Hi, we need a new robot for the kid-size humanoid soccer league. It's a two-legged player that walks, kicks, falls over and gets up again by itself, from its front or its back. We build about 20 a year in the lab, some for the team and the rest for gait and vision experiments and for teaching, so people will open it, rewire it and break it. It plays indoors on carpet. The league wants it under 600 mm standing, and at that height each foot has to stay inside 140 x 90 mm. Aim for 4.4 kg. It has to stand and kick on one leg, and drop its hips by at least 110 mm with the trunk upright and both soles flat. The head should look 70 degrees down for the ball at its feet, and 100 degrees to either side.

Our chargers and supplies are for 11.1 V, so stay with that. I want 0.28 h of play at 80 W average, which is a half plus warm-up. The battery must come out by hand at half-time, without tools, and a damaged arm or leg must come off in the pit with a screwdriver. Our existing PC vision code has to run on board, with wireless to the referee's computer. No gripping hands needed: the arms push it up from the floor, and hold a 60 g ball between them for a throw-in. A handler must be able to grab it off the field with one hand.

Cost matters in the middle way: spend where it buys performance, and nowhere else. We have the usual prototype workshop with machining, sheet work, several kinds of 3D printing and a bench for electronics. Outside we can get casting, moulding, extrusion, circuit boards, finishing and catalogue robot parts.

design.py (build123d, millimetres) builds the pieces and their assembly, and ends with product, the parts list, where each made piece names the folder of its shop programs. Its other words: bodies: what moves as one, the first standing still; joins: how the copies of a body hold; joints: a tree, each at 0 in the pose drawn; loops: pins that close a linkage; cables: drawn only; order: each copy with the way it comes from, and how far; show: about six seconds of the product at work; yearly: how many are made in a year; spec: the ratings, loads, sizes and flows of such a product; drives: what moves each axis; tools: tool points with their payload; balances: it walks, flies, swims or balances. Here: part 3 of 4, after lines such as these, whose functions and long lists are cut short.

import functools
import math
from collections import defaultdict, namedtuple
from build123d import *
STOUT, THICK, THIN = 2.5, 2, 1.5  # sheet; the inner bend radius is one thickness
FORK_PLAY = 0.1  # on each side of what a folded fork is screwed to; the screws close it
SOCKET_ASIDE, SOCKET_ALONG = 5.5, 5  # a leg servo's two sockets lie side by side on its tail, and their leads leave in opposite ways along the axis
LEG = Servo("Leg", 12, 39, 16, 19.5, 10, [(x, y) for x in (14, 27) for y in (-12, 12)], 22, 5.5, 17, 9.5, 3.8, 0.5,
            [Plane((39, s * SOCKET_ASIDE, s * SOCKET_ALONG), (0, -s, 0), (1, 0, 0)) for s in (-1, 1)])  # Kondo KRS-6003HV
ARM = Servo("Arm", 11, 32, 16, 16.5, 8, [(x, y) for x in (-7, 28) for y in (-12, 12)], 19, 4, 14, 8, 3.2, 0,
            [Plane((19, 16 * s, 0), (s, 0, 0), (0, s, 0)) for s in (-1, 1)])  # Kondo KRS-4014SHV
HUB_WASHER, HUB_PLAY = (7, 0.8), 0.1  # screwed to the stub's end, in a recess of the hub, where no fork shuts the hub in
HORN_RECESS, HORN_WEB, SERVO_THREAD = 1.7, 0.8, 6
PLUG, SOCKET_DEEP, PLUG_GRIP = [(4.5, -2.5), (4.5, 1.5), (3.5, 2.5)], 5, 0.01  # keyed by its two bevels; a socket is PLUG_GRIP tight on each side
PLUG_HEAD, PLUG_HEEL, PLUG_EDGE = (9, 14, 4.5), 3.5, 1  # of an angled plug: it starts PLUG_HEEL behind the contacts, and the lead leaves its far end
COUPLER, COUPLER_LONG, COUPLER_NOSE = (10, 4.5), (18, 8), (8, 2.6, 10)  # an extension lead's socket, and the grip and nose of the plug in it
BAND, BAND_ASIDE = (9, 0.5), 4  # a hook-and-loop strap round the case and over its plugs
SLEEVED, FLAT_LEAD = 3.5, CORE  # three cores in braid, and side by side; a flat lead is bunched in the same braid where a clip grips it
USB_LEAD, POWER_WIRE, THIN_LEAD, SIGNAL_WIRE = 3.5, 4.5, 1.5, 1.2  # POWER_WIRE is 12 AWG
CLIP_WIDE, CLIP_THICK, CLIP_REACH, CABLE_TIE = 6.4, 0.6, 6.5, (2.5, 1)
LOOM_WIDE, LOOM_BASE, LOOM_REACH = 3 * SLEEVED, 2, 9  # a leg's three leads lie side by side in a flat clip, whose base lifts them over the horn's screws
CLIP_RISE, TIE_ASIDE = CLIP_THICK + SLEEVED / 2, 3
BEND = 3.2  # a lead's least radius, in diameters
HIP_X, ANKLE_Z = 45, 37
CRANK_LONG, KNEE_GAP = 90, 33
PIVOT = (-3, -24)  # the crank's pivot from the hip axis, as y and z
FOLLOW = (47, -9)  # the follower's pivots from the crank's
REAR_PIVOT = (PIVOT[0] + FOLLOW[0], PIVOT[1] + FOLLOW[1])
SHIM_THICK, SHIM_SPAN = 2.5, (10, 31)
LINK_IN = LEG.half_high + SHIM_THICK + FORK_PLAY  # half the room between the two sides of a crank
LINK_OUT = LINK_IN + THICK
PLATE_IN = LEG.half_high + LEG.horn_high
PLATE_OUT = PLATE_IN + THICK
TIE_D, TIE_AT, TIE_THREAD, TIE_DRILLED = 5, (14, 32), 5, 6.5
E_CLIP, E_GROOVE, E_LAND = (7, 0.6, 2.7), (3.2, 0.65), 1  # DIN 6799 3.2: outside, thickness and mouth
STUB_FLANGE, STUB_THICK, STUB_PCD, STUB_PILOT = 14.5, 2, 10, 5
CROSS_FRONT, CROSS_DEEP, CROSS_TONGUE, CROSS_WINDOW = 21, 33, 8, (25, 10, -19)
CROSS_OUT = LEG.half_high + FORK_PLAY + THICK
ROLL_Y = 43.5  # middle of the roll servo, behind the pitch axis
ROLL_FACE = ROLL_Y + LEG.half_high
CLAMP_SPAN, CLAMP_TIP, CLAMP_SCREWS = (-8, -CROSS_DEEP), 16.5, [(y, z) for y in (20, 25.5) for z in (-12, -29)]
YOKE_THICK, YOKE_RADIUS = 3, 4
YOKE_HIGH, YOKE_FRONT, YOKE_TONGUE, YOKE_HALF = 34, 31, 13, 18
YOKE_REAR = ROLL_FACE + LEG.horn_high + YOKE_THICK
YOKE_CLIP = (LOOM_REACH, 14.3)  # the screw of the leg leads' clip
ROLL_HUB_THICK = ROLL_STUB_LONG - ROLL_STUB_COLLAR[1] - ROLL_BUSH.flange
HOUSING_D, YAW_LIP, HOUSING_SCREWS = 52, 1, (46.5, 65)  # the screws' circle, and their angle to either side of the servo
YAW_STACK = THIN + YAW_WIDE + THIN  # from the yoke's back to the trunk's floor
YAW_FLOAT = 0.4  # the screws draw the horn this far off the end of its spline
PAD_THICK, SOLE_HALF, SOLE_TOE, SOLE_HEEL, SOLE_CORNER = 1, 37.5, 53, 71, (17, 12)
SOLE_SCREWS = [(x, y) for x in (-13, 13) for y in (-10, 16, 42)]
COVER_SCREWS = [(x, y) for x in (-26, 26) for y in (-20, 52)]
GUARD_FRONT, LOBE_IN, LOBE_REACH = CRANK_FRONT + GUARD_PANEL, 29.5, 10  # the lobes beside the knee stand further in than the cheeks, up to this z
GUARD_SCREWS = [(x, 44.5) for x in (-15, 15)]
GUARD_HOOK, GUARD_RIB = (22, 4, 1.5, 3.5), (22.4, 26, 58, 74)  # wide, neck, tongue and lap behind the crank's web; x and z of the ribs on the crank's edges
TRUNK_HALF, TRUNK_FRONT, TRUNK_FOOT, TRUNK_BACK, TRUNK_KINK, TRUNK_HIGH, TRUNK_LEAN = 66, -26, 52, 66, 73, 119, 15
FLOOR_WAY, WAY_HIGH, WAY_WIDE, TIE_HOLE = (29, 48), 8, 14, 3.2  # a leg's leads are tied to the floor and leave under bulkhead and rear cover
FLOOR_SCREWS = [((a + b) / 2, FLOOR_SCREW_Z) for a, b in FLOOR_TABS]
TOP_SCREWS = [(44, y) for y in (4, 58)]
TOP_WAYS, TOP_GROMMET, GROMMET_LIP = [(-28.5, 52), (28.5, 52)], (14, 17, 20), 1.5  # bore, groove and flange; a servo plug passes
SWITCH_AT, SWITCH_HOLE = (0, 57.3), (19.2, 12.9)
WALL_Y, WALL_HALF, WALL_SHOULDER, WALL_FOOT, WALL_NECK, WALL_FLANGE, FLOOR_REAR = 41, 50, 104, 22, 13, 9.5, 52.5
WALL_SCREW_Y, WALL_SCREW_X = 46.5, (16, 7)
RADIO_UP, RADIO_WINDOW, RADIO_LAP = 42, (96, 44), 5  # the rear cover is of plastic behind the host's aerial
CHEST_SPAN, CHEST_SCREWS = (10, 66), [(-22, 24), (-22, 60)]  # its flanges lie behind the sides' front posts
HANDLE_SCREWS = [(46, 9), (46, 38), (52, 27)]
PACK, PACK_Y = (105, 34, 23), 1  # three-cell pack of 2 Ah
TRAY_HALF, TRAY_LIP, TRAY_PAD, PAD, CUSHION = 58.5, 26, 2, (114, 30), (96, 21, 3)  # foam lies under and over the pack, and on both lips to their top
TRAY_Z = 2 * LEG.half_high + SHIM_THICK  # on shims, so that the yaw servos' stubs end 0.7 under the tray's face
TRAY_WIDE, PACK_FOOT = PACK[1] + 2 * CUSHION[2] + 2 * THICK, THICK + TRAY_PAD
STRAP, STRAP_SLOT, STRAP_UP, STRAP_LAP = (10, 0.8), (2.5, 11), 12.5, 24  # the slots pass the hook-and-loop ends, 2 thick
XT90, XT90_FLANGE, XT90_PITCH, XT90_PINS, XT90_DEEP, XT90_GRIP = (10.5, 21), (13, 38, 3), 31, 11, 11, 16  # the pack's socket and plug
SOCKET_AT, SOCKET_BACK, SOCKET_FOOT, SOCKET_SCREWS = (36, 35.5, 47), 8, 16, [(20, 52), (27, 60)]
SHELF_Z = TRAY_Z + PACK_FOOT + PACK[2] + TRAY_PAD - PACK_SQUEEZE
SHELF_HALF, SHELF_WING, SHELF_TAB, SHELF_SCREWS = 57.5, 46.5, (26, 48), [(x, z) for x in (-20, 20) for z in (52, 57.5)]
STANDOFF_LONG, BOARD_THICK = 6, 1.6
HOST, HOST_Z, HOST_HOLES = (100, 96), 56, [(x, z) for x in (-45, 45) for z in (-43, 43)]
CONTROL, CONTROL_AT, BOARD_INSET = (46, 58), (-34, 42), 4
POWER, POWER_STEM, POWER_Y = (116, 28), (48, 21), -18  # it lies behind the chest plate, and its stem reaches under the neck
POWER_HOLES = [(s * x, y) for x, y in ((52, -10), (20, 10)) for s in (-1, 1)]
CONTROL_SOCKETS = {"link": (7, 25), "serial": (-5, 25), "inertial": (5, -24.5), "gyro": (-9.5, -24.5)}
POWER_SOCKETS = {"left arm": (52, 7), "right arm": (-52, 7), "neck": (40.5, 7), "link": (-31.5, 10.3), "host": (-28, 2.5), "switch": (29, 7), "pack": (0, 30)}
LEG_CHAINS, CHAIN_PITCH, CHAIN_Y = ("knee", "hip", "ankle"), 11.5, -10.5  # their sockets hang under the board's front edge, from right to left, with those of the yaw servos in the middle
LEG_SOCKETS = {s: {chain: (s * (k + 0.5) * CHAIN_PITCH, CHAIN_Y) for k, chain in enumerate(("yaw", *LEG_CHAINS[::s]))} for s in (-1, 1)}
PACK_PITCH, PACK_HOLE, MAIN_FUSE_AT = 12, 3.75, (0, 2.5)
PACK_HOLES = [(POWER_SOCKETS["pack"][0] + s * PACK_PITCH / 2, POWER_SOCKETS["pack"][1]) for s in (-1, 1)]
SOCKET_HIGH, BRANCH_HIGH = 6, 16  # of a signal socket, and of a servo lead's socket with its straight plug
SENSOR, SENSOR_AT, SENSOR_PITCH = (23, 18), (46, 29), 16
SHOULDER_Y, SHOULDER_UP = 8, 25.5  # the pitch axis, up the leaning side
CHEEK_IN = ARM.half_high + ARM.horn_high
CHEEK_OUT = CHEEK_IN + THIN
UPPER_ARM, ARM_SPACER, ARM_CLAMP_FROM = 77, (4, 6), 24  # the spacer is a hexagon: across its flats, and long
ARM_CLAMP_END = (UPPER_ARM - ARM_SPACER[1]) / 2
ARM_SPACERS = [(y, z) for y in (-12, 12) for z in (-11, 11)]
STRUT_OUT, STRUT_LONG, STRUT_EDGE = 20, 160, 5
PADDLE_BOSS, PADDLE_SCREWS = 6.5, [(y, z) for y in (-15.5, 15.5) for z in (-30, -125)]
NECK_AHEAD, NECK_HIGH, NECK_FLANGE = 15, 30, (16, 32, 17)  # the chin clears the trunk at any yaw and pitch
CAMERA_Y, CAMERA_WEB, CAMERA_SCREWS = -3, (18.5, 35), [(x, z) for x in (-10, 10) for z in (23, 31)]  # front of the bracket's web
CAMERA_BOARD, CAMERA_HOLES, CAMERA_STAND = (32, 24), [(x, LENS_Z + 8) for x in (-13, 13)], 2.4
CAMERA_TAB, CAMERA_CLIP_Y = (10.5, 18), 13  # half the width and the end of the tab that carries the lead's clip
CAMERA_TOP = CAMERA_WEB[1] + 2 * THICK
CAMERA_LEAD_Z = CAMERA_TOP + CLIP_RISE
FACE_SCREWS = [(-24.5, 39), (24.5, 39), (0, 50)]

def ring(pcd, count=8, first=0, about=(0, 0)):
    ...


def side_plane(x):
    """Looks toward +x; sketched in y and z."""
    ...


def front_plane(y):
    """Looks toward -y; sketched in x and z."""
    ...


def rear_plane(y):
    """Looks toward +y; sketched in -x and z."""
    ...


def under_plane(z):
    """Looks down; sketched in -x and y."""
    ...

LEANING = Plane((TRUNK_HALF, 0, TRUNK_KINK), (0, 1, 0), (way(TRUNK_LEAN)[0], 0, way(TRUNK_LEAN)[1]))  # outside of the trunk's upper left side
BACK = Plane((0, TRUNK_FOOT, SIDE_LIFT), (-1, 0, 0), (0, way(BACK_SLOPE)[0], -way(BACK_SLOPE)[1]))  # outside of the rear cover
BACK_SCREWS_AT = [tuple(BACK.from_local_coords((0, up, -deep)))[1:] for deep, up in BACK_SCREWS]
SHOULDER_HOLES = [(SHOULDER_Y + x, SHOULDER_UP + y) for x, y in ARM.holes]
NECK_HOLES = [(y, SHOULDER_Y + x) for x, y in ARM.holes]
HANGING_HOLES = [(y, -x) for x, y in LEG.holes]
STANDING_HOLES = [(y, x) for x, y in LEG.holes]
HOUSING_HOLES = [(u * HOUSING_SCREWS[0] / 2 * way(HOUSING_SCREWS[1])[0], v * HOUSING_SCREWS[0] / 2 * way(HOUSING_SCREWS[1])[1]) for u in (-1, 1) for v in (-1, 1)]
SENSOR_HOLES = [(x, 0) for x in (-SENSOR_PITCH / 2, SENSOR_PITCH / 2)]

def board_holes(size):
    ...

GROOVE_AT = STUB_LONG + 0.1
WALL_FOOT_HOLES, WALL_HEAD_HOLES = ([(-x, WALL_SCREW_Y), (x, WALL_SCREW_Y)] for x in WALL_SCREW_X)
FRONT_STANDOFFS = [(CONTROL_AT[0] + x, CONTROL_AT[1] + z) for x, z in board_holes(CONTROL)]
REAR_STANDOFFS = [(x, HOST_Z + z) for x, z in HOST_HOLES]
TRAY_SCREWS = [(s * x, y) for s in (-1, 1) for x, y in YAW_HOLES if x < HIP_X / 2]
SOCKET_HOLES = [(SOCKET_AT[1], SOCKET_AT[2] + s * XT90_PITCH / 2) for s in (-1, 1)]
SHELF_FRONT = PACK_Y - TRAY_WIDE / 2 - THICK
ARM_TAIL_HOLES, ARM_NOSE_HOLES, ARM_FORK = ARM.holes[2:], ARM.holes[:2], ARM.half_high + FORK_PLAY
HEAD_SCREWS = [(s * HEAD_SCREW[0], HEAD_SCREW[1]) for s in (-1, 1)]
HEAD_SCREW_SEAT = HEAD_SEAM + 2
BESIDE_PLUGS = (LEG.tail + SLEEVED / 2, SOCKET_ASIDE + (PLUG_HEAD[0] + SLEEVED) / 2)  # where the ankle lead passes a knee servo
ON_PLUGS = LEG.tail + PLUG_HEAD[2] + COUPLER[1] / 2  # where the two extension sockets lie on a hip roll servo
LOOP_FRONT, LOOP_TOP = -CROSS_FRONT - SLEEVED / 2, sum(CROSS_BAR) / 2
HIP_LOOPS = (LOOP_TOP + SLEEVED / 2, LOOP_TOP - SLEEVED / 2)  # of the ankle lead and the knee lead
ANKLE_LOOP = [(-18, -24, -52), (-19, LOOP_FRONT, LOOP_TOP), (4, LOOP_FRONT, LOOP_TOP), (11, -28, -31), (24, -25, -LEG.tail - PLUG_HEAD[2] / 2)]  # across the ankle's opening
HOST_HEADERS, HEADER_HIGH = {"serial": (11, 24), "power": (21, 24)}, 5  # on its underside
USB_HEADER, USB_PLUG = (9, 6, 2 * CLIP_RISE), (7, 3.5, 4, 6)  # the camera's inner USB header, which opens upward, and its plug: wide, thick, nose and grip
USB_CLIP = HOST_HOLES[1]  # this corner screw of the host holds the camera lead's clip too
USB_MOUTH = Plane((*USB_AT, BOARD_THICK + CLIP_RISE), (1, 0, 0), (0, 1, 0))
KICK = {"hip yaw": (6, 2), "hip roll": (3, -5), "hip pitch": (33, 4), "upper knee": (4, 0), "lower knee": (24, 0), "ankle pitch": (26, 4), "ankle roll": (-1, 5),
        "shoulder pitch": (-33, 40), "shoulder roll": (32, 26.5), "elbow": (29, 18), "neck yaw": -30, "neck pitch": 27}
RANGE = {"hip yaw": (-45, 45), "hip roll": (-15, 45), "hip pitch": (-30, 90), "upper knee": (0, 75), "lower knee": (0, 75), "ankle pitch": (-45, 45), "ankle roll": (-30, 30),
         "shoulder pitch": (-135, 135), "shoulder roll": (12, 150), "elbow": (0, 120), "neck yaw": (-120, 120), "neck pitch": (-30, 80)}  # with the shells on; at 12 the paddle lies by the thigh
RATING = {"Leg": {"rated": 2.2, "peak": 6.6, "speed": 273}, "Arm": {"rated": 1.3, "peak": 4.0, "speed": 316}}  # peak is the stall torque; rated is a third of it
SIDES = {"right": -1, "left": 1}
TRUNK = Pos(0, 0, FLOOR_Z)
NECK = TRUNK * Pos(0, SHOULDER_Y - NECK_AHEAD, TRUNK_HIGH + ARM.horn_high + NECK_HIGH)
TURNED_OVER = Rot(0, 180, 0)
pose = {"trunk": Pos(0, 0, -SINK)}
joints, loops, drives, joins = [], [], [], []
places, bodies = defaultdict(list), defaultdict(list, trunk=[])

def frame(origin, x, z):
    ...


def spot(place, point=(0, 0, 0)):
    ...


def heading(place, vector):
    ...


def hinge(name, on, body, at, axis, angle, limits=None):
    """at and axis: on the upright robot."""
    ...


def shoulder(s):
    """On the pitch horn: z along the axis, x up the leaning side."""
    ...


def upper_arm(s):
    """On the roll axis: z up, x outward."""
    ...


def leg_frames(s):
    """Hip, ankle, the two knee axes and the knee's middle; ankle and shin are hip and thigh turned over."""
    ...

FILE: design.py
for k, (side, s) in enumerate(SIDES.items()):
    hip, ankle, thigh, shin, knee = leg_frames(s)
    upper, lower = KICK["upper knee"][k], KICK["lower knee"][k]
    for name, on, body, at, axis, angle in [
        ("hip yaw", "trunk", "hip yoke", hip, (0, 0, s), None),
        ("hip roll", "hip yoke", "hip block", hip, (0, -s, 0), None),
        ("hip pitch", "hip block", "hip rocker", hip, (-1, 0, 0), None),
        ("thigh pivot", "hip rocker", "thigh", hip * Pos(0, *PIVOT), (-1, 0, 0), upper),
        ("upper knee", "thigh", "knee", thigh, (1, 0, 0), None),
        ("thigh follower pivot", "hip rocker", "thigh follower", hip * Pos(0, *REAR_PIVOT), (-1, 0, 0), upper),
        ("lower knee", "knee", "shin", shin, (-1, 0, 0), None),
        ("shin pivot", "shin", "ankle rocker", ankle * Pos(0, *PIVOT), (1, 0, 0), lower),
        ("shin follower pivot", "knee", "shin follower", shin * Pos(0, *FOLLOW), (-1, 0, 0), lower),
        ("ankle pitch", "ankle rocker", "ankle block", ankle, (-1, 0, 0), None),
        ("ankle roll", "ankle block", "foot", ankle, (0, -s, 0), None),
        ("shoulder pitch", "trunk", "shoulder", shoulder(s), (0, 0, -s), None),
        ("shoulder roll", "shoulder", "upper arm", upper_arm(s), (0, -1, 0), None),
        ("elbow", "upper arm", "forearm", upper_arm(s) * Pos(0, 0, -UPPER_ARM), (0, 1, 0), None),
    ]:
        hinge(f"{side} {name}", on if on == "trunk" else f"{side} {on}", f"{side} {body}", at, axis, KICK[name][k] if angle is None else angle, RANGE.get(name))
    for follower, holder, at in (("thigh follower", "knee", thigh * Pos(0, *FOLLOW)), ("shin follower", "ankle rocker", ankle * Pos(0, *REAR_PIVOT))):
        place = pose[f"{side} {holder}"] * at
        loops.append({"between": [f"{side} {follower}", f"{side} {holder}"], "at": spot(place), "axis": heading(place, (1, 0, 0))})
hinge("neck yaw", "trunk", "neck", NECK * Pos(0, NECK_AHEAD, 0), (0, 0, 1), KICK["neck yaw"], RANGE["neck yaw"])
hinge("neck pitch", "neck", "head", NECK, (1, 0, 0), KICK["neck pitch"], RANGE["neck pitch"])


# ================================================================ placing, in the order of assembly
def copy(piece, body, at):
    places[piece].append(pose[body] * at)
    bodies[body].append(f"{piece}-{len(places[piece])}")
    return bodies[body][-1]


def step(what, body, at, source, travel):
    return {"put": what, "from": heading(pose[body] * at, source), "travel": travel}


def moves(what, body, at, *legs):
    return {"put": what, "path": [[round(long * v, 3) for v in heading(pose[body] * at, source)] for source, long in legs]}


def put(steps, piece, body, at, source=(0, 0, 1), travel=15, join=None):
    """source: the way it comes from, in the piece's own frame. join: (copy, kind)."""
    name = copy(piece, body, at)
    steps.append(step([name], body, at, source, travel) if steps else {"put": [name]})
    if join:
        joins.append([name, *join])
    return name


def put_all(steps, piece, body, face, spots, travel=12, join=None, lying=Location()):
    """Screws and the like, along the face's z."""
    names = [copy(piece, body, face * Pos(*p) * lying) for p in spots]
    steps.append(step(names, body, face, (0, 0, 1), travel))
    joins.extend([name, *join] for name in names if join)


def put_group(steps, name, inner, body, at, source, travel):
    steps += [{"group": name, "steps": inner}, step([f"@{name}"], body, at, source, travel) if steps else {"put": [f"@{name}"]}]


def flanks(at, x):
    """The two faces at +x and -x, looking outward, each with the sign that its first coordinate takes on y."""
    return [(at * frame((u * x, 0, 0), (0, u, 0), (u, 0, 0)), u) for u in (1, -1)]


def on_flanks(steps, piece, body, at, x, spots):
    for face, u in flanks(at, x):
        put_all(steps, piece, body, face, [(u * y, z) for y, z in spots])


servo_cases = {}  # joint: the case's copy, its body and its place


def servo_steps(servo, joint, case_body, horn_body, at, hub=True, clock=0, horn_screw=True):
    """A servo with its horn and, if a bracket straddles it, its free hub."""
    face, back = at * Pos(0, 0, servo.half_high) * Rot(0, 0, clock), at * Pos(0, 0, -servo.half_high) * Rot(0, 0, clock) * Rot(180, 0, 0)
    unit = [copy(f"{servo.name} servo", case_body, at), copy(f"{servo.name} servo output", horn_body, face)]
    drives.append({"joint": joint, "by": unit, **RATING[servo.name]})
    servo_cases[joint] = unit[0], case_body, at
    steps = [{"put": unit}]
    put(steps, f"{servo.name} horn", horn_body, face if horn_screw else face * Pos(0, 0, YAW_FLOAT))
    if horn_screw:
        put_all(steps, "Button screw M3x6", horn_body, face * Pos(0, 0, servo.horn_high - HORN_RECESS), [(0, 0)])
    if hub:
        put(steps, f"{servo.name} free hub", horn_body, back)
    return steps


def put_plug(steps, joint, socket, *onward):
    """Into a servo that is mounted. socket: its place. onward: the plug's further way out, in the socket's frame."""
    case, body, _ = servo_cases[joint]
    name = copy("Servo plug", body, socket)
    steps.append(moves([name], body, socket, ((0, 0, 1), SOCKET_DEEP + 0.2), *(onward or [((0, 0, 1), 2)])))
    joins.append([name, case, "press"])


def put_band(steps, piece, joint, at):
    """Threaded round a mounted servo once its plugs are in; it opens again."""
    case, body, _ = servo_cases[joint]
    return wind(steps, piece, body, at, case)


def wind(steps, piece, body, at, onto):
    name = copy(piece, body, at)
    steps.append({"put": [name], "in_place": "wound"})
    joins.append([name, onto, "tie"])
    return name


def put_clip(steps, body, at, screw="Button screw M3x5"):
    put(steps, "Cable clip", body, at)
    put_all(steps, screw, body, at * Pos(0, 0, 2 * CLIP_THICK), [(0, 0)])


def socket_of(servo, at, k):
    return at * servo.sockets[k].location


def put_bearing(steps, link, body, face):
    put(steps, "Pivot bearing", body, face, travel=8, join=(link, "press"))


def put_stubs(steps, body, at, piece="Pivot stub"):
    for face, u in flanks(at, PLATE_OUT):
        name = put(steps, piece, body, face)
        put_all(steps, "Pan screw M2x4", body, face * Pos(0, 0, STUB_THICK), ring(STUB_PCD, 4, 45))
        if piece == "Follower stub":
            put(steps, "E-clip", body, face * Pos(0, 0, -GROOVE_AT - E_GROOVE[1]) * Rot(0, 0, 90 + 90 * u), (-1, 0, 0), 10, join=(name, "snap"))


# Leg servos in the frame of their block or crank. The sockets lie the same whichever way the horn faces, so both legs are wired alike
ROLL_SERVO, PITCH_SERVO, KNEE_SERVO = frame((0, ROLL_Y, 0), (0, 0, -1), (0, 1, 0)), frame((0, 0, 0), (0, 0, -1), (1, 0, 0)), frame((0, 0, 0), (0, 0, 1), (1, 0, 0))
ROLL_SOCKETS, PITCH_SOCKETS, KNEE_SOCKETS = ({name: socket_of(LEG, at, k) for k, name in enumerate(names)}
                                             for at, names in ((ROLL_SERVO, ("rear", "front")), (PITCH_SERVO, ("front", "rear")), (KNEE_SERVO, ("rear", "front"))))


def facing(at, s):
    """The servo with its horn toward s times x."""
    return at * Rot(90 - 90 * s, 0, 0)


def block_steps(side, s, end, at, yoke_body):
    """A hip or ankle: two servos at right angles in the cross bracket, and the rocker."""
    steps, body, rocker = [], f"{side} {end} block", f"{side} {end} rocker"
    put(steps, "Cross bracket" if end == "hip" else "Ankle bracket", body, at)
    put(steps, "Roll stub", body, at * front_plane(-CROSS_FRONT).location)
    put_all(steps, "Button screw M3x6", body, at * rear_plane(THICK - CROSS_FRONT).location, [(0, 0)])
    inner, hub_at = [], at * rear_plane(YOKE_THICK - YOKE_FRONT).location
    hub = put(inner, "Roll hub", yoke_body, hub_at)
    put(inner, "Roll bearing", yoke_body, hub_at * Pos(0, 0, ROLL_HUB_THICK), travel=8, join=(hub, "press"))
    put_group(steps, f"{side} {end} roll hub", inner, body, at, (0, -1, 0), 15)
    roll = servo_steps(LEG, f"{side} {end} roll", body, yoke_body, at * ROLL_SERVO, hub=False)
    put(roll, "Roll clamp", body, at, (0, 1, 0), 20)
    put_all(roll, "Pan screw M2x6", body, at * rear_plane(ROLL_FACE + THICK).location, HANGING_HOLES)
    put_group(steps, f"{side} {end} roll servo", roll, body, at, (0, 1, 0), 50)
    on_flanks(steps, "Sunk screw M2x4", body, at, CROSS_OUT, CLAMP_SCREWS)
    pitch = servo_steps(LEG, f"{side} {end} pitch", body, rocker, at * facing(PITCH_SERVO, s))
    put_group(steps, f"{side} {end} pitch servo", pitch, body, at, (0, 0, 1), 55)
    on_flanks(steps, "Sunk screw M2x6", body, at, CROSS_OUT, HANGING_HOLES)
    put(steps, "Rocker", rocker, at, travel=60)
    on_flanks(steps, "Pan screw M2x5", rocker, at, PLATE_OUT, ring(LEG.horn_pcd))
    return steps


def crank_steps(side, s, link, joint, at):
    steps, body = [], f"{side} {link}"
    crank = put(steps, "Crank", body, at)
    for face, _ in flanks(at * Pos(0, 0, CRANK_LONG), LINK_OUT):
        put_bearing(steps, crank, body, face)
    servo = servo_steps(LEG, f"{side} {joint}", body, f"{side} knee", at * facing(KNEE_SERVO, s))
    put_group(steps, f"{side} {joint} servo", servo, body, at, (0, 0, -1), 50)
    for face, _ in flanks(at, LEG.half_high):
        steps.append(moves([copy("Servo shim", body, face)], body, at, ((0, 0, 1), 3), ((0, 1, 0), 40)))
    on_flanks(steps, "Sunk screw M2x10", body, at, LINK_OUT, STANDING_HOLES)
    return steps


def follower_steps(side, link, at):
    """at: on the follower's pivot in the knee."""
    steps, body = [], f"{side} {link} follower"
    for k, (face, _) in enumerate(flanks(at, LINK_IN)):
        strip, outside = put(steps, "Follower", body, face), face * Pos(0, 0, THICK)
        put_bearing(steps, strip, body, outside)
        put_bearing(steps, strip, body, outside * Pos(0, CRANK_LONG))
        if k == 0:
            put_all(steps, "Follower tie", body, at * side_plane(0).location * TURNED_OVER, [(0, z) for z in TIE_AT])
        put_all(steps, "Sunk screw M2x6", body, outside, [(0, z) for z in TIE_AT])
    return steps


def foot_steps(side, s, ankle):
    steps, cover_steps, body = [], [], f"{side} foot"
    sole_at = Pos(s * HIP_X, 0, PAD_THICK)
    sole, top = put(steps, "Sole", body, sole_at), sole_at * Pos(0, 0, THICK)
    cover = put(cover_steps, "Foot cover", body, top)
    put_all(cover_steps, "Insert M2", body, top * TURNED_OVER, COVER_SCREWS, join=(cover, "press"))  # sunk in hot
    put_group(steps, f"{side} foot cover", cover_steps, body, top, (0, 0, 1), 15)
    put_all(steps, "Sunk screw M2x5", body, sole_at * TURNED_OVER, COVER_SCREWS)
    put(steps, "Ankle yoke", body, ankle, (0, 0, -1), 20)
    put(steps, "Sole pad", body, Pos(s * HIP_X, 0, 0), (0, 0, -1), join=(sole, "glue"))
    put_all(steps, "Sunk screw M2x5", body, sole_at * TURNED_OVER, SOLE_SCREWS)
    return steps


def put_roll_screws(steps, body, at, front):
    put_all(steps, "Pan screw M2x6", body, at * front_plane(-YOKE_FRONT).location, front)
    put_all(steps, "Pan screw M2x6", body, at * rear_plane(YOKE_REAR).location, ring(LEG.horn_pcd))


def wire_leg(steps, side, s):
    """The finished leg takes its five leads: two short ones in the blocks, one across the knee, and those from the hip to knee and ankle."""
    hip, ankle, thigh, shin, _ = leg_frames(s)
    for joint, at, sockets, used in (("hip roll", hip, ROLL_SOCKETS, ["front"]), ("hip pitch", hip, PITCH_SOCKETS, ["rear"]), ("upper knee", thigh, KNEE_SOCKETS, ["front", "rear"]),
                                     ("lower knee", shin, KNEE_SOCKETS, ["front"]), ("ankle pitch", ankle, PITCH_SOCKETS, ["front", "rear"]), ("ankle roll", ankle, ROLL_SOCKETS, ["front"])):
        for name in used:
            behind_crank = [((1 if name == "front" else -1, 0, 0), 27), ((0, 1, 0), 45)]
            put_plug(steps, f"{side} {joint}", at * sockets[name], *(behind_crank if sockets is KNEE_SOCKETS else []))
    for piece, joint, at, inward in (("Leg plug band", "hip pitch", hip * PITCH_SERVO, -s), ("Knee plug band", "upper knee", thigh * KNEE_SERVO, -s), ("Knee plug band", "lower knee", shin * KNEE_SERVO, s),
                                     ("Leg plug band", "ankle pitch", ankle * PITCH_SERVO, s), ("Leg plug band", "ankle roll", ankle * ROLL_SERVO, -1)):
        put_band(steps, piece, f"{side} {joint}", at * Pos(0, 0, inward * BAND_ASIDE))
    hip_block, ankle_block, tie = f"{side} hip block", f"{side} ankle block", side_plane(-TIE_ASIDE).location
    wind(steps, "Hip tie", hip_block, hip * tie, bodies[hip_block][0])
    wind(steps, "Loom sleeve", ankle_block, ankle, wind(steps, "Cable tie", ankle_block, ankle * tie, bodies[ankle_block][0]))


COUPLERS = {chain: frame((s * SOCKET_ASIDE, ROLL_Y, -ON_PLUGS), (1, 0, 0), (0, 1, 0)) for chain, s in (("knee", -1), ("ankle", 1))}


def plug_leg(steps, side, hip):
    """The leg's three connectors, under the hip roll servo: its own plug, and the extension sockets of the knee lead and the ankle lead."""
    body, joint, held = f"{side} hip block", f"{side} hip roll", []
    put_plug(steps, joint, hip * ROLL_SOCKETS["rear"])
    for at in COUPLERS.values():
        held.append(put(steps, "Lead socket", body, hip * at, (0, 1, 0), 6))
        put(steps, "Lead plug", body, hip * at, join=(held[-1], "press"))
    strap = put_band(steps, "Hip plug band", joint, hip * ROLL_SERVO)
    joins.extend([strap, name, "tie"] for name in held)


def leg_steps(side, s):
    (hip, ankle, thigh, shin, knee), steps = leg_frames(s), []
    hip_rocker, ankle_rocker, knee_body = f"{side} hip rocker", f"{side} ankle rocker", f"{side} knee"
    steps += block_steps(side, s, "hip", hip, f"{side} hip yoke")
    put_group(steps, f"{side} thigh", crank_steps(side, s, "thigh", "upper knee", thigh), f"{side} thigh", thigh, (0, 0, -1), 40)
    put_stubs(steps, hip_rocker, hip * Pos(0, *PIVOT))
    put_group(steps, f"{side} thigh follower", follower_steps(side, "thigh", thigh * Pos(0, *FOLLOW)), f"{side} thigh follower", thigh, (0, 0, -1), 30)
    put_stubs(steps, hip_rocker, hip * Pos(0, *REAR_PIVOT), "Follower stub")
    put(steps, "Knee plate", knee_body, knee * side_plane(PLATE_IN).location)
    put(steps, "Knee plate", knee_body, knee * TURNED_OVER * side_plane(PLATE_IN).location)
    on_flanks(steps, "Pan screw M2x5", knee_body, thigh, PLATE_OUT, ring(LEG.horn_pcd))
    put_stubs(steps, knee_body, thigh * Pos(0, *FOLLOW), "Follower stub")
    put_group(steps, f"{side} shin", crank_steps(side, -s, "shin", "lower knee", shin), f"{side} shin", shin, (0, 0, 1), 40)
    on_flanks(steps, "Pan screw M2x5", knee_body, shin, PLATE_OUT, ring(LEG.horn_pcd))
    for link, at, inward in ((f"{side} thigh", thigh, -s), (f"{side} shin", shin, s)):  # the free hubs, and with them the inner plate, are kept on their stubs
        end = at * facing(KNEE_SERVO, inward) * Pos(0, 0, LEG.half_high + LEG.stub)
        put(steps, "Hub washer", link, end, travel=8)
        put_all(steps, "Pan screw M2x6", link, end * Pos(0, 0, HUB_WASHER[1]), [(0, 0)])
    put_group(steps, f"{side} shin follower", follower_steps(side, "shin", shin * Pos(0, *FOLLOW)), f"{side} shin follower", shin, (0, 0, 1), 40)
    put_stubs(steps, knee_body, shin * Pos(0, *FOLLOW), "Follower stub")
    put_group(steps, f"{side} ankle", block_steps(side, -s, "ankle", ankle, f"{side} foot"), f"{side} shin", shin, (0, 0, 1), 50)
    put_stubs(steps, ankle_rocker, ankle * Pos(0, *PIVOT))
    put_stubs(steps, ankle_rocker, ankle * Pos(0, *REAR_PIVOT), "Follower stub")
    put_group(steps, f"{side} foot", foot_steps(side, s, ankle), f"{side} foot", ankle, (0, 0, 1), 50)
    put_roll_screws(steps, f"{side} foot", ankle, ring(LEG.horn_pcd))
    wire_leg(steps, side, s)
    return steps


def arm_frames(s):
    """The roll servo and the elbow servo, tail to tail, with their horns forward."""
    top = Pos(upper_arm(s).position)
    return top * frame((0, 0, 0), (0, 0, -1), (0, -1, 0)), top * frame((0, 0, -UPPER_ARM), (0, 0, 1), (0, -1, 0))


def on_cheeks(steps, piece, body, at, z, spots):
    for face in (at, at * Rot(180, 0, 0)):
        put_all(steps, piece, body, face * Pos(0, 0, z), spots)


def arm_steps(side, s):
    steps, body, forearm, (roll, elbow) = [], f"{side} upper arm", f"{side} forearm", arm_frames(s)
    put(steps, "Arm clamp", body, roll)
    put_all(steps, "Arm spacer", body, roll * side_plane(ARM_CLAMP_END).location, ARM_SPACERS)
    put(steps, "Arm clamp", body, elbow, (-1, 0, 0))
    for at in (roll, elbow):
        put_all(steps, "Pan screw M2x4", body, at * frame((ARM_CLAMP_END - THIN, 0, 0), (0, 1, 0), (-1, 0, 0)), ARM_SPACERS)
    for joint, horn_body, at, clock in (("shoulder roll", f"{side} shoulder", roll, s * TRUNK_LEAN), ("elbow", forearm, elbow, 0)):
        put_group(steps, f"{side} {joint} servo", servo_steps(ARM, f"{side} {joint}", body, horn_body, at, clock=clock), body, at, (-1, 0, 0), 15)
        on_cheeks(steps, "Pan screw M2x6", body, at, ARM_FORK + THIN, ARM_TAIL_HOLES)
        on_cheeks(steps, "Pan screw M2x5", body, at, ARM.half_high, ARM_NOSE_HOLES)  # close the case's nose
    put_plug(steps, f"{side} shoulder roll", socket_of(ARM, roll, s < 0))
    put_plug(steps, f"{side} elbow", socket_of(ARM, elbow, s > 0))
    put_band(steps, "Arm plug band", f"{side} elbow", facing(elbow, s))
    strut = upper_arm(s) * Pos(0, 0, -UPPER_ARM)
    put(steps, "Forearm strut", forearm, strut, (1, 0, -1), 60)
    on_cheeks(steps, "Pan screw M2x5", forearm, elbow, CHEEK_OUT, ring(ARM.horn_pcd))
    steps.append(moves([copy(f"Paddle {side}", forearm, strut)], forearm, strut, ((1, 0, 0), 4), ((0, 0, -1), 210)))
    put_all(steps, "Tapping screw", forearm, strut * frame((STRUT_OUT - THIN, 0, 0), (0, -1, 0), (-1, 0, 0)), PADDLE_SCREWS, 50)
    return steps


CONTROL_FRAME = TRUNK * front_plane(WALL_Y + THIN - STANDOFF_LONG).location * Pos(*CONTROL_AT)
POWER_FRAME = TRUNK * Pos(0, POWER_Y, SHELF_Z + STANDOFF_LONG)
HOST_FRAME = TRUNK * rear_plane(WALL_Y + STANDOFF_LONG).location * Pos(0, HOST_Z)
SENSOR_FRAMES = {name: TRUNK * Pos(s * SENSOR_AT[0], SENSOR_AT[1], STANDOFF_LONG - THICK) for name, s in (("Inertial board", -1), ("Heading gyro", 1))}
YAW_SERVO = {s: TRUNK * frame((s * HIP_X, 0, LEG.half_high), (-s, 0, 0), (0, 0, -1)) for s in (-1, 1)}
SHOULDER_SERVO = {s: shoulder(s) * Pos(0, 0, -ARM.horn_high - ARM.half_high) * Rot(0, 0, -90 * s) for s in (-1, 1)}
NECK_YAW_SERVO = TRUNK * frame((0, SHOULDER_Y, TRUNK_HIGH - ARM.half_high), (0, 1, 0), (0, 0, 1))
NECK_PITCH_SERVO = NECK * frame((0, 0, 0), (0, 1, 0), (1, 0, 0))
TRAY, SOCKET = TRUNK * Pos(0, 0, TRAY_Z), TRUNK * frame(SOCKET_AT, (0, 1, 0), (1, 0, 0))
USB_PORT = HOST_FRAME * USB_MOUTH.location
TOP, BOTTOM = TRUNK * Pos(0, 0, TRUNK_HIGH + THICK), TRUNK * under_plane(-THICK).location
FACE = NECK * front_plane(CAMERA_Y - THICK).location


def put_nuts(steps, sheet, face, grip, spots, nut="Clinch nut"):
    """Self-clinching nuts behind a sheet of the trunk, for screws that enter the face at these spots."""
    put_all(steps, nut, "trunk", face * Pos(0, 0, -grip) * TURNED_OVER, [(-x, y) for x, y in spots], 5, join=(sheet, "press"))


def put_side_nuts(steps, sheet, grip, spots):
    """In the flanges behind both trunk sides, for the screws that lie flush in the sides."""
    for face, u in flanks(TRUNK, TRUNK_HALF):
        put_nuts(steps, sheet, face, grip, [(u * y, z) for y, z in spots], "Clinch nut M2.5")


def pelvis_steps():
    steps = []
    floor = put(steps, "Trunk floor", "trunk", TRUNK)
    put_side_nuts(steps, floor, 2 * THICK, FLOOR_SCREWS)
    for at in SENSOR_FRAMES.values():
        put_all(steps, "Standoff", "trunk", at * Pos(0, 0, -STANDOFF_LONG) * TURNED_OVER, SENSOR_HOLES, join=(floor, "press"), lying=TURNED_OVER)
    for side, s in SIDES.items():
        yoke_body, hip, at, inner = f"{side} hip yoke", leg_frames(s)[0], YAW_SERVO[s], []
        back = hip * Pos(0, 0, YOKE_HIGH)
        put_group(steps, f"{side} hip yaw servo", servo_steps(LEG, f"{side} hip yaw", "trunk", yoke_body, at, hub=False, horn_screw=False), "trunk", TRUNK, (0, 0, 1), 45)
        put_all(steps, "Sunk screw M2x6", "trunk", at * Pos(0, 0, LEG.half_high + THICK), LEG.holes)
        put(inner, "Yaw housing", "trunk", back)
        rings = [copy("Yaw bearing", "trunk", back), copy("Yaw bearing inner ring", yoke_body, back)]
        inner.append(step(rings, "trunk", back, (0, 0, 1), 10))
        put(inner, "Yaw disc", yoke_body, back)
        put(inner, "Yaw cap", "trunk", back * Pos(0, 0, YAW_STACK - THIN))
        put_group(steps, f"{side} yaw bearing", inner, "trunk", TRUNK, (0, 0, -1), 15)
        put_all(steps, "Sunk screw M2x10", "trunk", back * Pos(0, 0, THIN - YAW_LIP) * TURNED_OVER, HOUSING_HOLES)
        put(steps, "Yaw washer", yoke_body, back, (0, 0, -1))
        put(steps, "Hip yoke", yoke_body, hip, (0, 0, -1))
        put_all(steps, "Sunk screw M2x12", yoke_body, back * Pos(0, 0, -YOKE_THICK) * TURNED_OVER, ring(LEG.horn_pcd, 4, 45), 15)
        wind(steps, "Floor tie", "trunk", TRUNK * Pos(s * FLOOR_WAY[0], 0, 0) * front_plane(FLOOR_WAY[1]).location, floor)
    for name, at in SENSOR_FRAMES.items():
        put(steps, name, "trunk", at)
        put_all(steps, "Button screw M3x6", "trunk", at * Pos(0, 0, BOARD_THICK), SENSOR_HOLES)
    for s in SIDES.values():
        put(steps, "Servo shim", "trunk", TRAY * Pos(s * HIP_X, 0, -SHIM_THICK) * Rot(0, 0, 90 * s))
    tray = put(steps, "Battery tray", "trunk", TRAY)
    put(steps, "Battery pad", "trunk", TRAY * Pos(0, 0, THICK), travel=30, join=(tray, "glue"))
    put_all(steps, "Sunk screw M2x10", "trunk", TRAY * Pos(0, 0, THICK), TRAY_SCREWS)
    for side, s in SIDES.items():  # the two plugs are staggered, and each comes from the front with the other in its place
        put_plug(steps, f"{side} hip yaw", socket_of(LEG, YAW_SERVO[s], 1), ((0, 1, 0), PLUG_HEAD[1] + 1), ((s, 0, 0), 35))
    for s in (-1, 1):
        lip = TRAY * frame((0, PACK_Y + s * (TRAY_WIDE / 2 - THICK), (TRAY_LIP + 2 * THICK) / 2), (1, 0, 0), (0, -s, 0))
        steps.append(moves([copy("Battery cushion", "trunk", lip)], "trunk", TRUNK, ((0, -s, 0), 1), ((0, 0, 1), 25)))
        joins.append([steps[-1]["put"][0], tray, "glue"])
    put(steps, "Socket bracket", "trunk", TRUNK, (0, 1, 0))
    put_all(steps, "Pan screw M2x4", "trunk", TRUNK * rear_plane(PACK_Y + TRAY_WIDE / 2 + THICK).location, [(-x, z) for x, z in SOCKET_SCREWS])
    put(steps, "Pack socket", "trunk", SOCKET, (1, 0, 0))
    put_all(steps, "Button screw M3x5", "trunk", TRUNK * side_plane(SOCKET_AT[0] + XT90_FLANGE[2]).location, SOCKET_HOLES)
    inner = []
    shelf = put(inner, "Board shelf", "trunk", TRUNK)
    put_all(inner, "Standoff", "trunk", POWER_FRAME * Pos(0, 0, -STANDOFF_LONG) * TURNED_OVER, POWER_HOLES, join=(shelf, "press"), lying=TURNED_OVER)
    put(inner, "Battery pad", "trunk", TRUNK * Pos(0, 0, SHELF_Z - TRAY_PAD), (0, 0, -1), 25, join=(shelf, "glue"))
    put(inner, "Power board", "trunk", POWER_FRAME)
    put_all(inner, "Button screw M3x6", "trunk", POWER_FRAME * Pos(0, 0, BOARD_THICK), POWER_HOLES)
    put_group(steps, "power board", inner, "trunk", TRUNK, (0, -1, 0), 50)
    put_all(steps, "Pan screw M2x4", "trunk", TRUNK * front_plane(SHELF_FRONT).location, SHELF_SCREWS)
    return steps


def battery_steps(steps):
    """The pack slides into the trunk through the left window and between its pads, a strap closes over each of its ends, and its plug goes in behind it."""
    put(steps, "Battery", "trunk", TRAY * Pos(0, PACK_Y, PACK_FOOT), (1, 0, 0), 125)
    for s in (-1, 1):
        wind(steps, "Battery strap", "trunk", TRAY * Pos(s * PACK[0] / 2, PACK_Y, STRAP_UP) * Rot(0, 0, 90 - 90 * s), "Battery tray-1")  # it closes by hook and loop
    put(steps, "Pack plug", "trunk", SOCKET * Pos(0, 0, XT90_FLANGE[2] + XT90_DEEP), travel=25, join=("Pack socket-1", "press"))


def bulkhead_steps():
    steps = []
    plate = put(steps, "Bulkhead", "trunk", TRUNK)
    put_nuts(steps, plate, BOTTOM, THICK + THIN, WALL_FOOT_HOLES)
    put_nuts(steps, plate, TOP, THICK + FORK_PLAY + THIN, WALL_HEAD_HOLES)
    put_all(steps, "Standoff", "trunk", TRUNK * rear_plane(WALL_Y + THIN).location, [(-x, z) for x, z in FRONT_STANDOFFS], join=(plate, "press"), lying=TURNED_OVER)
    put_all(steps, "Standoff", "trunk", TRUNK * front_plane(WALL_Y).location, REAR_STANDOFFS, join=(plate, "press"), lying=TURNED_OVER)
    for name, at, spots in (("Controller board", CONTROL_FRAME, board_holes(CONTROL)), ("Host computer", HOST_FRAME, [p for p in HOST_HOLES if p != USB_CLIP])):
        put(steps, name, "trunk", at)
        put_all(steps, "Button screw M3x6", "trunk", at * Pos(0, 0, BOARD_THICK), spots)
    return steps


def leaning(s, out=0):
    """The outside of an upper trunk side; its first coordinate is s times y."""
    plane = LEANING.offset(out)
    return TRUNK * frame((s * plane.origin.X, 0, plane.origin.Z), (0, s, 0), (s * plane.z_dir.X, 0, plane.z_dir.Z))


def trunk_steps():
    steps = pelvis_steps()
    for side, s in SIDES.items():
        inner, body = [], f"{side} shoulder"
        plate = put(inner, f"Trunk side {side}", "trunk", TRUNK)
        put_nuts(inner, plate, leaning(s), THICK, [(s * y, up) for y, up in HANDLE_SCREWS], "Clinch nut M2.5")
        put_nuts(inner, plate, TOP, 2 * THICK, [(s * x, y) for x, y in TOP_SCREWS])
        put_group(inner, f"{side} shoulder pitch servo", servo_steps(ARM, f"{side} shoulder pitch", "trunk", body, SHOULDER_SERVO[s], hub=False), "trunk", shoulder(s), (0, 0, -1), 25)
        put_all(inner, "Pan screw M2x6", "trunk", leaning(s), [(s * y, up) for y, up in SHOULDER_HOLES])
        put_plug(inner, f"{side} shoulder pitch", socket_of(ARM, SHOULDER_SERVO[s], s < 0))
        put(inner, "Shoulder yoke", body, shoulder(s))
        put_all(inner, "Pan screw M2x6", body, shoulder(s) * Pos(0, 0, STOUT), ring(ARM.horn_pcd, 4, 45))
        put_group(steps, f"{side} trunk side", inner, "trunk", TRUNK, (s, 0, 0), 60)
        put_plug(steps, f"{side} shoulder pitch", socket_of(ARM, SHOULDER_SERVO[s], s > 0), ((0, 1, 0), 10))
    on_flanks(steps, "Sunk screw M2.5x6", "trunk", TRUNK, TRUNK_HALF, FLOOR_SCREWS)
    inner = []
    top = put(inner, "Trunk top", "trunk", TOP * Pos(0, 0, -THICK))
    put_all(inner, "Top grommet", "trunk", TOP, TOP_WAYS, 8, join=(top, "snap"))
    put_group(inner, "neck yaw servo", servo_steps(ARM, "neck yaw", "trunk", "neck", NECK_YAW_SERVO, hub=False), "trunk", TRUNK, (0, 0, -1), 15)
    put_all(inner, "Pan screw M2x6", "trunk", TOP, NECK_HOLES)
    for k in range(2):
        put_plug(inner, "neck yaw", socket_of(ARM, NECK_YAW_SERVO, k))
    put_group(steps, "trunk top", inner, "trunk", TRUNK, (0, 0, 1), 45)
    for s in SIDES.values():
        (x, front), (_, rear) = TOP_SCREWS
        put_all(steps, "Button screw M3x6", "trunk", TOP, [(s * x, front)])
        put_clip(steps, "trunk", TOP * Pos(s * x, rear) * Rot(0, 0, -90), "Button screw M3x8")
    put_group(steps, "bulkhead", bulkhead_steps(), "trunk", TRUNK, (0, 1, 0), 45)
    put_all(steps, "Button screw M3x5", "trunk", BOTTOM, WALL_FOOT_HOLES)
    put_clip(steps, "trunk", TOP * Pos(*WALL_HEAD_HOLES[0]) * Rot(0, 0, -90), "Button screw M3x8")
    put_all(steps, "Button screw M3x5", "trunk", TOP, WALL_HEAD_HOLES[1:])
    put(steps, "Servo switch", "trunk", TOP * Pos(*SWITCH_AT), travel=25, join=(top, "snap"))
    return steps


def closing_steps(steps):
    """The camera's lead comes down through the left grommet and is plugged in and clipped; the other leads are plugged into the boards, and the covers go on."""
    put(steps, "Camera plug", "trunk", USB_PORT, travel=8, join=("Host computer-1", "press"))
    put_clip(steps, "trunk", HOST_FRAME * Pos(*USB_CLIP, BOARD_THICK), "Button screw M3x6")
    inner = []
    cover = put(inner, "Rear cover", "trunk", TRUNK)
    put_side_nuts(inner, cover, THICK + FORK_PLAY + THIN, BACK_SCREWS_AT)
    put(inner, "Radio window", "trunk", TRUNK * BACK.location * Pos(0, RADIO_UP, -2 * THIN), (0, 0, -1), join=(cover, "glue"))
    put_group(steps, "rear cover", inner, "trunk", TRUNK, (0, 1, 0), 30)
    on_flanks(steps, "Sunk screw M2.5x6", "trunk", TRUNK, TRUNK_HALF, BACK_SCREWS_AT)
    put(steps, "Handle", "trunk", TRUNK, (0, 1, 0), 40)
    for s in SIDES.values():
        put_all(steps, "Sunk screw M2.5x6", "trunk", leaning(s, STOUT), [(s * y, up) for y, up in HANDLE_SCREWS])
    inner = []
    plate = put(inner, "Chest plate", "trunk", TRUNK)
    put_side_nuts(inner, plate, THICK + FORK_PLAY + THIN, CHEST_SCREWS)
    put_group(steps, "chest plate", inner, "trunk", TRUNK, (0, -1, 0), 30)
    on_flanks(steps, "Sunk screw M2.5x6", "trunk", TRUNK, TRUNK_HALF, CHEST_SCREWS)
    put(steps, "Chest cover", "trunk", TRUNK, (0, -1, 0), 30, join=(plate, "glue"))  # by an elastic transfer tape

def head_steps(steps):
    put(steps, "Neck bracket", "neck", NECK)
    put_all(steps, "Pan screw M2x6", "neck", NECK * Pos(0, NECK_AHEAD, STOUT - NECK_HIGH), ring(ARM.horn_pcd, 4, 45))
    put_group(steps, "neck pitch servo", servo_steps(ARM, "neck pitch", "neck", "head", NECK_PITCH_SERVO), "neck", NECK, (0, 0, 1), 40)
    on_flanks(steps, "Pan screw M2x8", "neck", NECK, ARM_FORK + STOUT, ARM_TAIL_HOLES)
    put_plug(steps, "neck pitch", socket_of(ARM, NECK_PITCH_SERVO, 0), ((-1, 0, 0), 20))
    put_band(steps, "Arm plug band", "neck pitch", facing(NECK_PITCH_SERVO, -1))
    inner, face = [], []
    put(inner, "Camera bracket", "head", NECK)
    put(inner, "Camera plate", "head", FACE * Pos(0, 0, -THICK))
    put_all(inner, "Pan screw M2x4", "head", NECK * rear_plane(CAMERA_Y + THICK).location, CAMERA_SCREWS)
    put(inner, "Camera", "head", FACE)
    put_all(inner, "Pan screw M2x6", "head", FACE * Pos(0, 0, CAMERA_STAND + BOARD_THICK), CAMERA_HOLES)
    put_clip(inner, "head", NECK * Pos(CLIP_REACH, CAMERA_CLIP_Y, CAMERA_TOP) * Rot(0, 0, 180))
    put_group(steps, "camera", inner, "head", NECK, (0, 0, 1), 40)
    on_flanks(steps, "Pan screw M2x5", "head", NECK, CHEEK_IN + THICK, ring(ARM.horn_pcd))
    shell = put(face, "Head front", "head", NECK)
    mask = put(face, "Face mask", "head", NECK, (0, 1, 0), 55, join=(shell, "glue"))
    for side in SIDES:
        put(face, f"Eye {side}", "head", NECK, (0, -1, 0), 20, join=(mask, "glue"))
    steps += [{"group": "face", "steps": face}, moves(["@face"], "head", NECK, ((0, -1, 0), 8), ((0, -2, 1), 55))]
    put_all(steps, "Tapping screw", "head", NECK * rear_plane(CAMERA_Y).location, FACE_SCREWS)
    put(steps, "Head rear", "head", NECK, (0, 1, 0.3), 45)
    put_all(steps, "Tapping screw", "head", NECK * rear_plane(HEAD_SCREW_SEAT).location, HEAD_SCREWS, 25)


order = trunk_steps()
battery_steps(order)
head_steps(order)
closing_steps(order)
for side, s in SIDES.items():
    roll = arm_frames(s)[0]
    put_group(order, f"{side} arm", arm_steps(side, s), f"{side} shoulder", shoulder(s), (0, 0, 1), 50)
    on_cheeks(order, "Pan screw M2x6", f"{side} shoulder", roll * Rot(0, 0, s * TRUNK_LEAN), CHEEK_IN + STOUT, ring(ARM.horn_pcd))
    put_plug(order, f"{side} shoulder roll", socket_of(ARM, roll, s > 0))  # the arm's connector
    put_band(order, "Shoulder plug band", f"{side} shoulder roll", roll)
for side, s in SIDES.items():
    hip = leg_frames(s)[0]
    put_group(order, f"{side} leg", leg_steps(side, s), f"{side} hip yoke", hip, (0, 0, -1), 50)
    put_roll_screws(order, f"{side} hip yoke", hip, [p for p in ring(LEG.horn_pcd) if p[1] < LEG.horn_pcd / 2 - 1])
    plug_leg(order, side, hip)
    clip = hip * rear_plane(YOKE_REAR).location * Pos(*YOKE_CLIP)
    put(order, "Loom clip", f"{side} hip yoke", clip)
    put_all(order, "Button screw M3x5", f"{side} hip yoke", clip * Pos(0, 0, LOOM_BASE), [(0, 0)])
for side, s in SIDES.items():
    for link, at in zip(("thigh", "shin"), leg_frames(s)[2:]):
        order.append(moves([copy(f"{link.capitalize()} guard", f"{side} {link}", at)], f"{side} {link}", at, ((0, 0, 1), GUARD_HOOK[3] + 0.5), ((0, -1, 0), 6)))
        order[-1]["path"] += moves([], f"{side} hip block", Location(), ((0, -1, 0), 110))["path"]
        put_all(order, "Sunk screw M2x5", f"{side} {link}", at * front_plane(-GUARD_FRONT).location, GUARD_SCREWS)


# ================================================================ wiring, in the frames of the parts that carry it but for the loops at hips, ankles and nape
# Every lead runs from one plug to the next. One that crosses a joint hangs free between two clips, ties or strapped plugs, and is longer than the joint's widest span.
BOARD_FACE, POWER_UNDER = WALL_Y + THIN - STANDOFF_LONG - BOARD_THICK, SHELF_Z + STANDOFF_LONG
POWER_FACE, LEVEL = POWER_UNDER + BOARD_THICK, BOARD_FACE - SOCKET_HIGH - 5  # LEVEL: where leads turn in front of the controller
GAP_X = ARM.half_wide + PLUG_HEAD[2] / 2  # the way between the neck servo and a shoulder servo
TAIL, TURN = LEG.tail + PLUG_HEAD[2] / 2, BEND * SLEEVED  # a leg lead's height over its servo's axis, and its radius
LANE = PLUG_HEAD[1] - PLUG_HEEL - SOCKET_ALONG + TURN  # where a lead that has left a leg servo's plug runs fore and aft
CLIP_X, CLIP_Y, CLIP_Z = TOP_SCREWS[1][0], TOP_SCREWS[1][1] - CLIP_REACH, TRUNK_HIGH + THICK + CLIP_RISE
SHOULDER_SLACK = {"right": [(62, 51.5, 4), (66, 72, -2), (72, 78, -30), (86, 62, -26)], "left": [(62, 51.5, 4), (66, 70, -2), (72, 70, -24), (84, 48, -20)]}


def run(body, at, *corners):
    """Corners of a lead's way, carried by this body."""
    return [(body, (pose[body] * at * Pos(corner)).position) for corner in corners]


def lead(d, *runs, finish="black rubber"):
    """A cable along straight lines, with a bend at each corner; between two bodies it hangs free."""
    corners = sum(runs, [])
    ways = [(b - a).normalized() for (_, a), (_, b) in zip(corners, corners[1:])]
    points = [(*corners[0], ways[0])]
    for (body, corner), before, after in zip(corners[1:], ways, ways[1:]):
        reach = BEND * d * math.tan(math.radians(before.get_angle(after)) / 2)
        points += [(body, corner - before * reach, before), (body, corner + after * reach, after)]
    points.append((*corners[-1], ways[-1]))
    apart = [p for p, following in zip(points[1:], points[2:]) if min((following[1] - p[1]).length, (p[1] - points[0][1]).length) > 0.5]
    return {"d": d, "finish": finish, "through": [[body, spot(Pos(p)), heading(Location(), v)] for body, p, v in (points[0], *apart, points[-1])]}


def inside(*corners):
    return run("trunk", TRUNK, *corners)


def off_plug(socket, long):
    """From the head of the plug in this socket, straight out."""
    return [(socket * Pos(0, PLUG_HEAD[1] - PLUG_HEEL + out, PLUG_HEAD[2] / 2)).position for out in (0, long)]


def off_trunk_plug(servo, at, k, long):
    return off_plug(TRUNK.inverse() * socket_of(servo, at, k), long)


def off_coupler(chain, s, long):
    """From the extension's socket forward (-1), or from the plug in it backward (1)."""
    return [(COUPLERS[chain] * Pos(0, 0, s * (COUPLER_LONG[s > 0] + out))).position for out in (0, long)]


def off_control(name, out=0):
    """From a socket on the controller, straight out."""
    x, z = CONTROL_SOCKETS[name]
    return [(CONTROL_AT[0] + x, y, CONTROL_AT[1] + z) for y in (BOARD_FACE - SOCKET_HIGH, LEVEL - out)]


def off_power(name, to_z, aside=0):
    """From a socket on the power board, straight up."""
    x, y = POWER_SOCKETS[name]
    high = SOCKET_HIGH if name in ("link", "host", "switch") else BRANCH_HIGH
    return [Vector(x + aside, POWER_Y + y, z) for z in (POWER_FACE + high, to_z)]


def under_power(s, chain, to_z):
    """From a leg's socket under the power board, straight down."""
    x, y = LEG_SOCKETS[s][chain]
    return [Vector(x, POWER_Y + y, z) for z in (POWER_UNDER - BRANCH_HIGH, to_z)]


def into_host(name):
    x, z = HOST_HEADERS[name]
    return [(-x, y, HOST_Z + z) for y in (LEVEL + 7, WALL_Y + STANDOFF_LONG - HEADER_HIGH)]


def hip_leads(side, s):
    """From the power board to the yaw servo, and three that lie one on another between the yaw servos, then side by side through floor tie and loom clip, to the leg's connectors."""
    hip, rear, front = leg_frames(s)[0], YOKE_REAR + LOOM_BASE + SLEEVED / 2, TRUNK_FRONT + 2
    yaw = off_trunk_plug(LEG, YAW_SERVO[s], 1, TURN)
    leads = [lead(SLEEVED, inside(*under_power(s, "yaw", 54), (yaw[1].X, POWER_Y + CHAIN_Y, yaw[1].Z), *yaw[::-1]))]
    arrivals = {"knee": off_coupler("knee", 1, 24), "hip": off_plug(ROLL_SOCKETS["rear"], 24), "ankle": off_coupler("ankle", 1, 30)}
    for across, (chain, arrival) in zip((-1, 0, 1), arrivals.items()):
        out = s * across  # 1 for the lead that comes from the outermost socket, and lies lowest
        z, lane, fan, drop = SLEEVED * (1.5 - out), s * FLOOR_WAY[0] + across * SLEEVED, 23 - 4.5 * out, s * (33 + 7 * out)
        apart, clipped = across * (SLEEVED + 1), ((across * SLEEVED, rear, YOKE_CLIP[1] + u * 6) for u in (1, -1))
        leads.append(lead(SLEEVED, inside(*under_power(s, chain, 50), (drop, front, z + 16), (drop, front, z), (s * SLEEVED / 2, front, z), (s * SLEEVED / 2, fan, z),
                                          (lane, fan + 4, SLEEVED / 2), (lane, FLOOR_WAY[1] + 4, SLEEVED / 2),
                                          (s * FLOOR_WAY[0] + apart, 100, SLEEVED / 2), (s * 38 + apart, 100, 26), (s * HIP_X + apart, rear, 26), (s * HIP_X + apart, rear, 4)),
                          run(f"{side} hip yoke", hip, (apart, rear, YOKE_HIGH), *clipped), run(f"{side} hip block", hip, (apart, rear, -10), *arrival[::-1])))
    return leads


def leg_leads(side, s):
    """Five leads, alike in both legs; those that cross hip and ankle are tied to the front of the block."""
    hip, ankle, thigh, shin, knee = leg_frames(s)
    in_hip, in_thigh, in_knee, in_shin, in_ankle = (functools.partial(run, f"{side} {body}", at) for body, at in (("hip block", hip), ("thigh", thigh), ("knee", knee), ("shin", shin), ("ankle block", ankle)))
    (upper, lower), (high, ahead), outer = HIP_LOOPS, BESIDE_PLUGS, LANE + SLEEVED
    tied = lambda z: [(x, LOOP_FRONT, z) for x in (TIE_ASIDE, -LANE)]
    in_block = [*off_plug(ROLL_SOCKETS["front"], 7), (-LANE, 23, -TAIL), *off_plug(PITCH_SOCKETS["rear"], TURN)[::-1]]
    to_knee = [*off_plug(KNEE_SOCKETS["front"], TURN), (-LANE, 28, TAIL)]
    past_knee_servo = [(outer, -ahead, high), (-outer, -ahead, high), (-outer, 33, high)]  # under its strap, beside its plugs
    return [lead(SLEEVED, in_hip(*in_block)), lead(SLEEVED, in_ankle(*in_block)),  # between roll and pitch servo
            lead(SLEEVED, in_hip(*off_coupler("knee", -1, 6), (13, -5, -46), (17, -25, -48), *tied(lower), (-16, -24, -52)),  # to the upper knee
                 in_thigh((-5, 32, 56), (19, 25, 53), *off_plug(KNEE_SOCKETS["rear"], TURN)[::-1])),
            lead(SLEEVED, in_thigh(*to_knee), in_knee((0, 33, 0)), in_shin(*to_knee[::-1])),  # on to the lower knee
            lead(SLEEVED, in_hip(*off_coupler("ankle", -1, 6), (18, 0, -42), (22, -26, -43), *tied(upper), (-22, -29, -54)),  # to the ankle
                 in_thigh((-2, 9, 51), (19, 11, 51), *past_knee_servo), in_knee((0, 38, 0)), in_shin(*past_knee_servo[::-1], (17, 17, 51), (-15, 20, 55)),
                 in_ankle(*ANKLE_LOOP, *off_plug(PITCH_SOCKETS["front"], TURN)[::-1]))]


def through_clip(s):
    """Up through a grommet, and outward through the clip beside it."""
    x, y, z = s * (TOP_WAYS[1][0] - 3), TOP_WAYS[1][1] - 4, TRUNK_HIGH + THICK + 5
    return [(x, y, TRUNK_HIGH - 9), (x, y, z), (s * (CLIP_X - 11), y + 1, z), (s * (CLIP_X - 5), CLIP_Y, CLIP_Z), (s * (CLIP_X + 12), CLIP_Y, CLIP_Z)]


def arm_leads(side, s):
    """From the power board to the pitch servo, from there over the shoulder to the roll servo, and on to the elbow."""
    body, top, (roll, elbow) = f"{side} upper arm", Pos(upper_arm(s).position), arm_frames(s)
    feed, onward = (off_trunk_plug(ARM, SHOULDER_SERVO[s], k, long) for k, long in ((s < 0, 8), (s > 0, 4.5)))
    arrive, leave, end = (off_plug(top.inverse() * socket_of(ARM, at, k), long) for at, k, long in ((roll, s > 0, 20), (roll, s < 0, 4.5), (elbow, s > 0, 4.5)))
    return [lead(FLAT_LEAD, inside(*off_power(f"{side} arm", 103), (s * 24, -6, 103), (s * 25, -6, 81), (s * 25, 17, 81), *feed[::-1])),
            lead(FLAT_LEAD, inside(*onward, (onward[1].X, 38, onward[1].Z + 2), *through_clip(s), *((s * x, y, TRUNK_HIGH + z) for x, y, z in SHOULDER_SLACK[side])), run(body, top, *arrive[::-1])),
            lead(FLAT_LEAD, run(body, top, *leave, *end[::-1]))]


def head_leads():
    """To the neck's two servos; and the camera's, which hangs in a coil behind the head, ahead of the handle's finger slot."""
    feed, onward = (off_trunk_plug(ARM, NECK_YAW_SERVO, k, long) for k, long in ((0, 8), (1, 4.5)))
    arrive = off_plug(NECK.inverse() * socket_of(ARM, NECK_PITCH_SERVO, 0), 4.5)
    plug, (way_x, way_y), clip = (TRUNK.inverse() * USB_PORT * Pos(0, 0, USB_PLUG[3])).position, TOP_WAYS[1], Vector(WALL_HEAD_HOLES[0][0], WALL_SCREW_Y - CLIP_REACH, CLIP_Z)
    return [lead(FLAT_LEAD, inside(*off_power("neck", 98.5), (30, -17, 98.5), (GAP_X, -15, 92), (GAP_X, -4, feed[1].Z), *feed[::-1])),
            lead(FLAT_LEAD, inside(*onward, (-GAP_X, 37, onward[1].Z), (-GAP_X, 37, 109), (4 - way_x, way_y + 1, 109), (4 - way_x, way_y + 1, CLIP_Z + 3), clip - (12, 0, -1), clip - (5, 0, 0), clip + (12, 0, 0),
                                   (10, 58, CLIP_Z + 10), (-14, 60, CLIP_Z + 14)),
                 run("neck", NECK, (arrive[1].X, 40, arrive[1].Z), *arrive[::-1])),
            lead(USB_LEAD, run("head", NECK, (0, CAMERA_Y - THICK, CAMERA_LEAD_Z), (0, 36, CAMERA_LEAD_Z), (0, 46, 0)),
                 inside((22, 62, 146), (55, 62, 146), (55, 60, 170), (way_x + 4.5, way_y + 1.5, 170), (way_x + 4.5, way_y + 1.5, 116), plug + (0, 0, 16), plug))]


def trunk_leads():
    """Pack, switch, sensors, and the three leads between the boards."""
    (x, y, z), leads, out, lying = SOCKET_AT, [], TRUNK_HALF - THICK - POWER_WIRE / 2 - 0.05, POWER_FACE + POWER_WIRE / 2
    for s, colour, (pad_x, pad_y) in zip((-1, 1), ("red", "black"), PACK_HOLES):
        pin, leaves = z + s * XT90_PINS / 2, STRAP_UP + TRAY_Z + STRAP[0] / 2 + POWER_WIRE * (1 + s / 2)
        harness = inside((x - SOCKET_BACK, y, pin), (pad_x + PACK_PITCH, y, pin), (pad_x, y, lying), (pad_x, POWER_Y + pad_y, lying))
        own = inside((PACK[0] / 2, -12, leaves), (out, -3, leaves), (out, y - 12, pin), (out, y - XT90[0] / 2, pin))
        leads += [lead(POWER_WIRE, wire, finish=f"{colour} rubber") for wire in (harness, own)]
    for s in (-1, 1):
        lug, lane, high = TRUNK_HIGH + THICK - 14.5, GAP_X + 0.7 * s, 111 + 0.7 * s
        leads.append(lead(SIGNAL_WIRE, inside(*off_power("switch", high, s), (lane, -6, high), (lane, 46 + s, high), (3.5 * s, 49 + s, lug), (3.5 * s, SWITCH_AT[1] - 2.4, lug))))
    for name, at in zip(("inertial", "gyro"), SENSOR_FRAMES.values()):  # with slack to be plugged in while the bulkhead stands behind the trunk
        header = (TRUNK.inverse() * at * Pos(0, 2 - SENSOR[1] / 2, BOARD_THICK + 3)).position
        socket = off_control(name, 0 if name == "inertial" else 2.5)
        slack = [(header.X, 19, 14), (-52, 19, 34), (12, 19, 34), (12, 24, 22), (-16, LEVEL, 22)] if name == "inertial" else [(header.X, 22, 14), (55, 22, 24), (55, 36, 24), (36, 36, 24), (24, *socket[1][1:])]
        leads.append(lead(THIN_LEAD, inside(header, *slack, *socket[::-1])))
    return [*leads, lead(THIN_LEAD, inside(*off_power("link", 89), (-21, -12, 89), (-21, -3, 80), (-21, 20, 80), (-21, LEVEL, 73), *off_control("link")[::-1])),
            lead(THIN_LEAD, inside(*off_power("host", 92.5), (-GAP_X, -14, 92.5), (-GAP_X, 4, 84), (-GAP_X, 22, 84), *into_host("power"))),
            lead(THIN_LEAD, inside(*off_control("serial"), (-34, LEVEL, 61), (-13, LEVEL, 61), *into_host("serial")))]
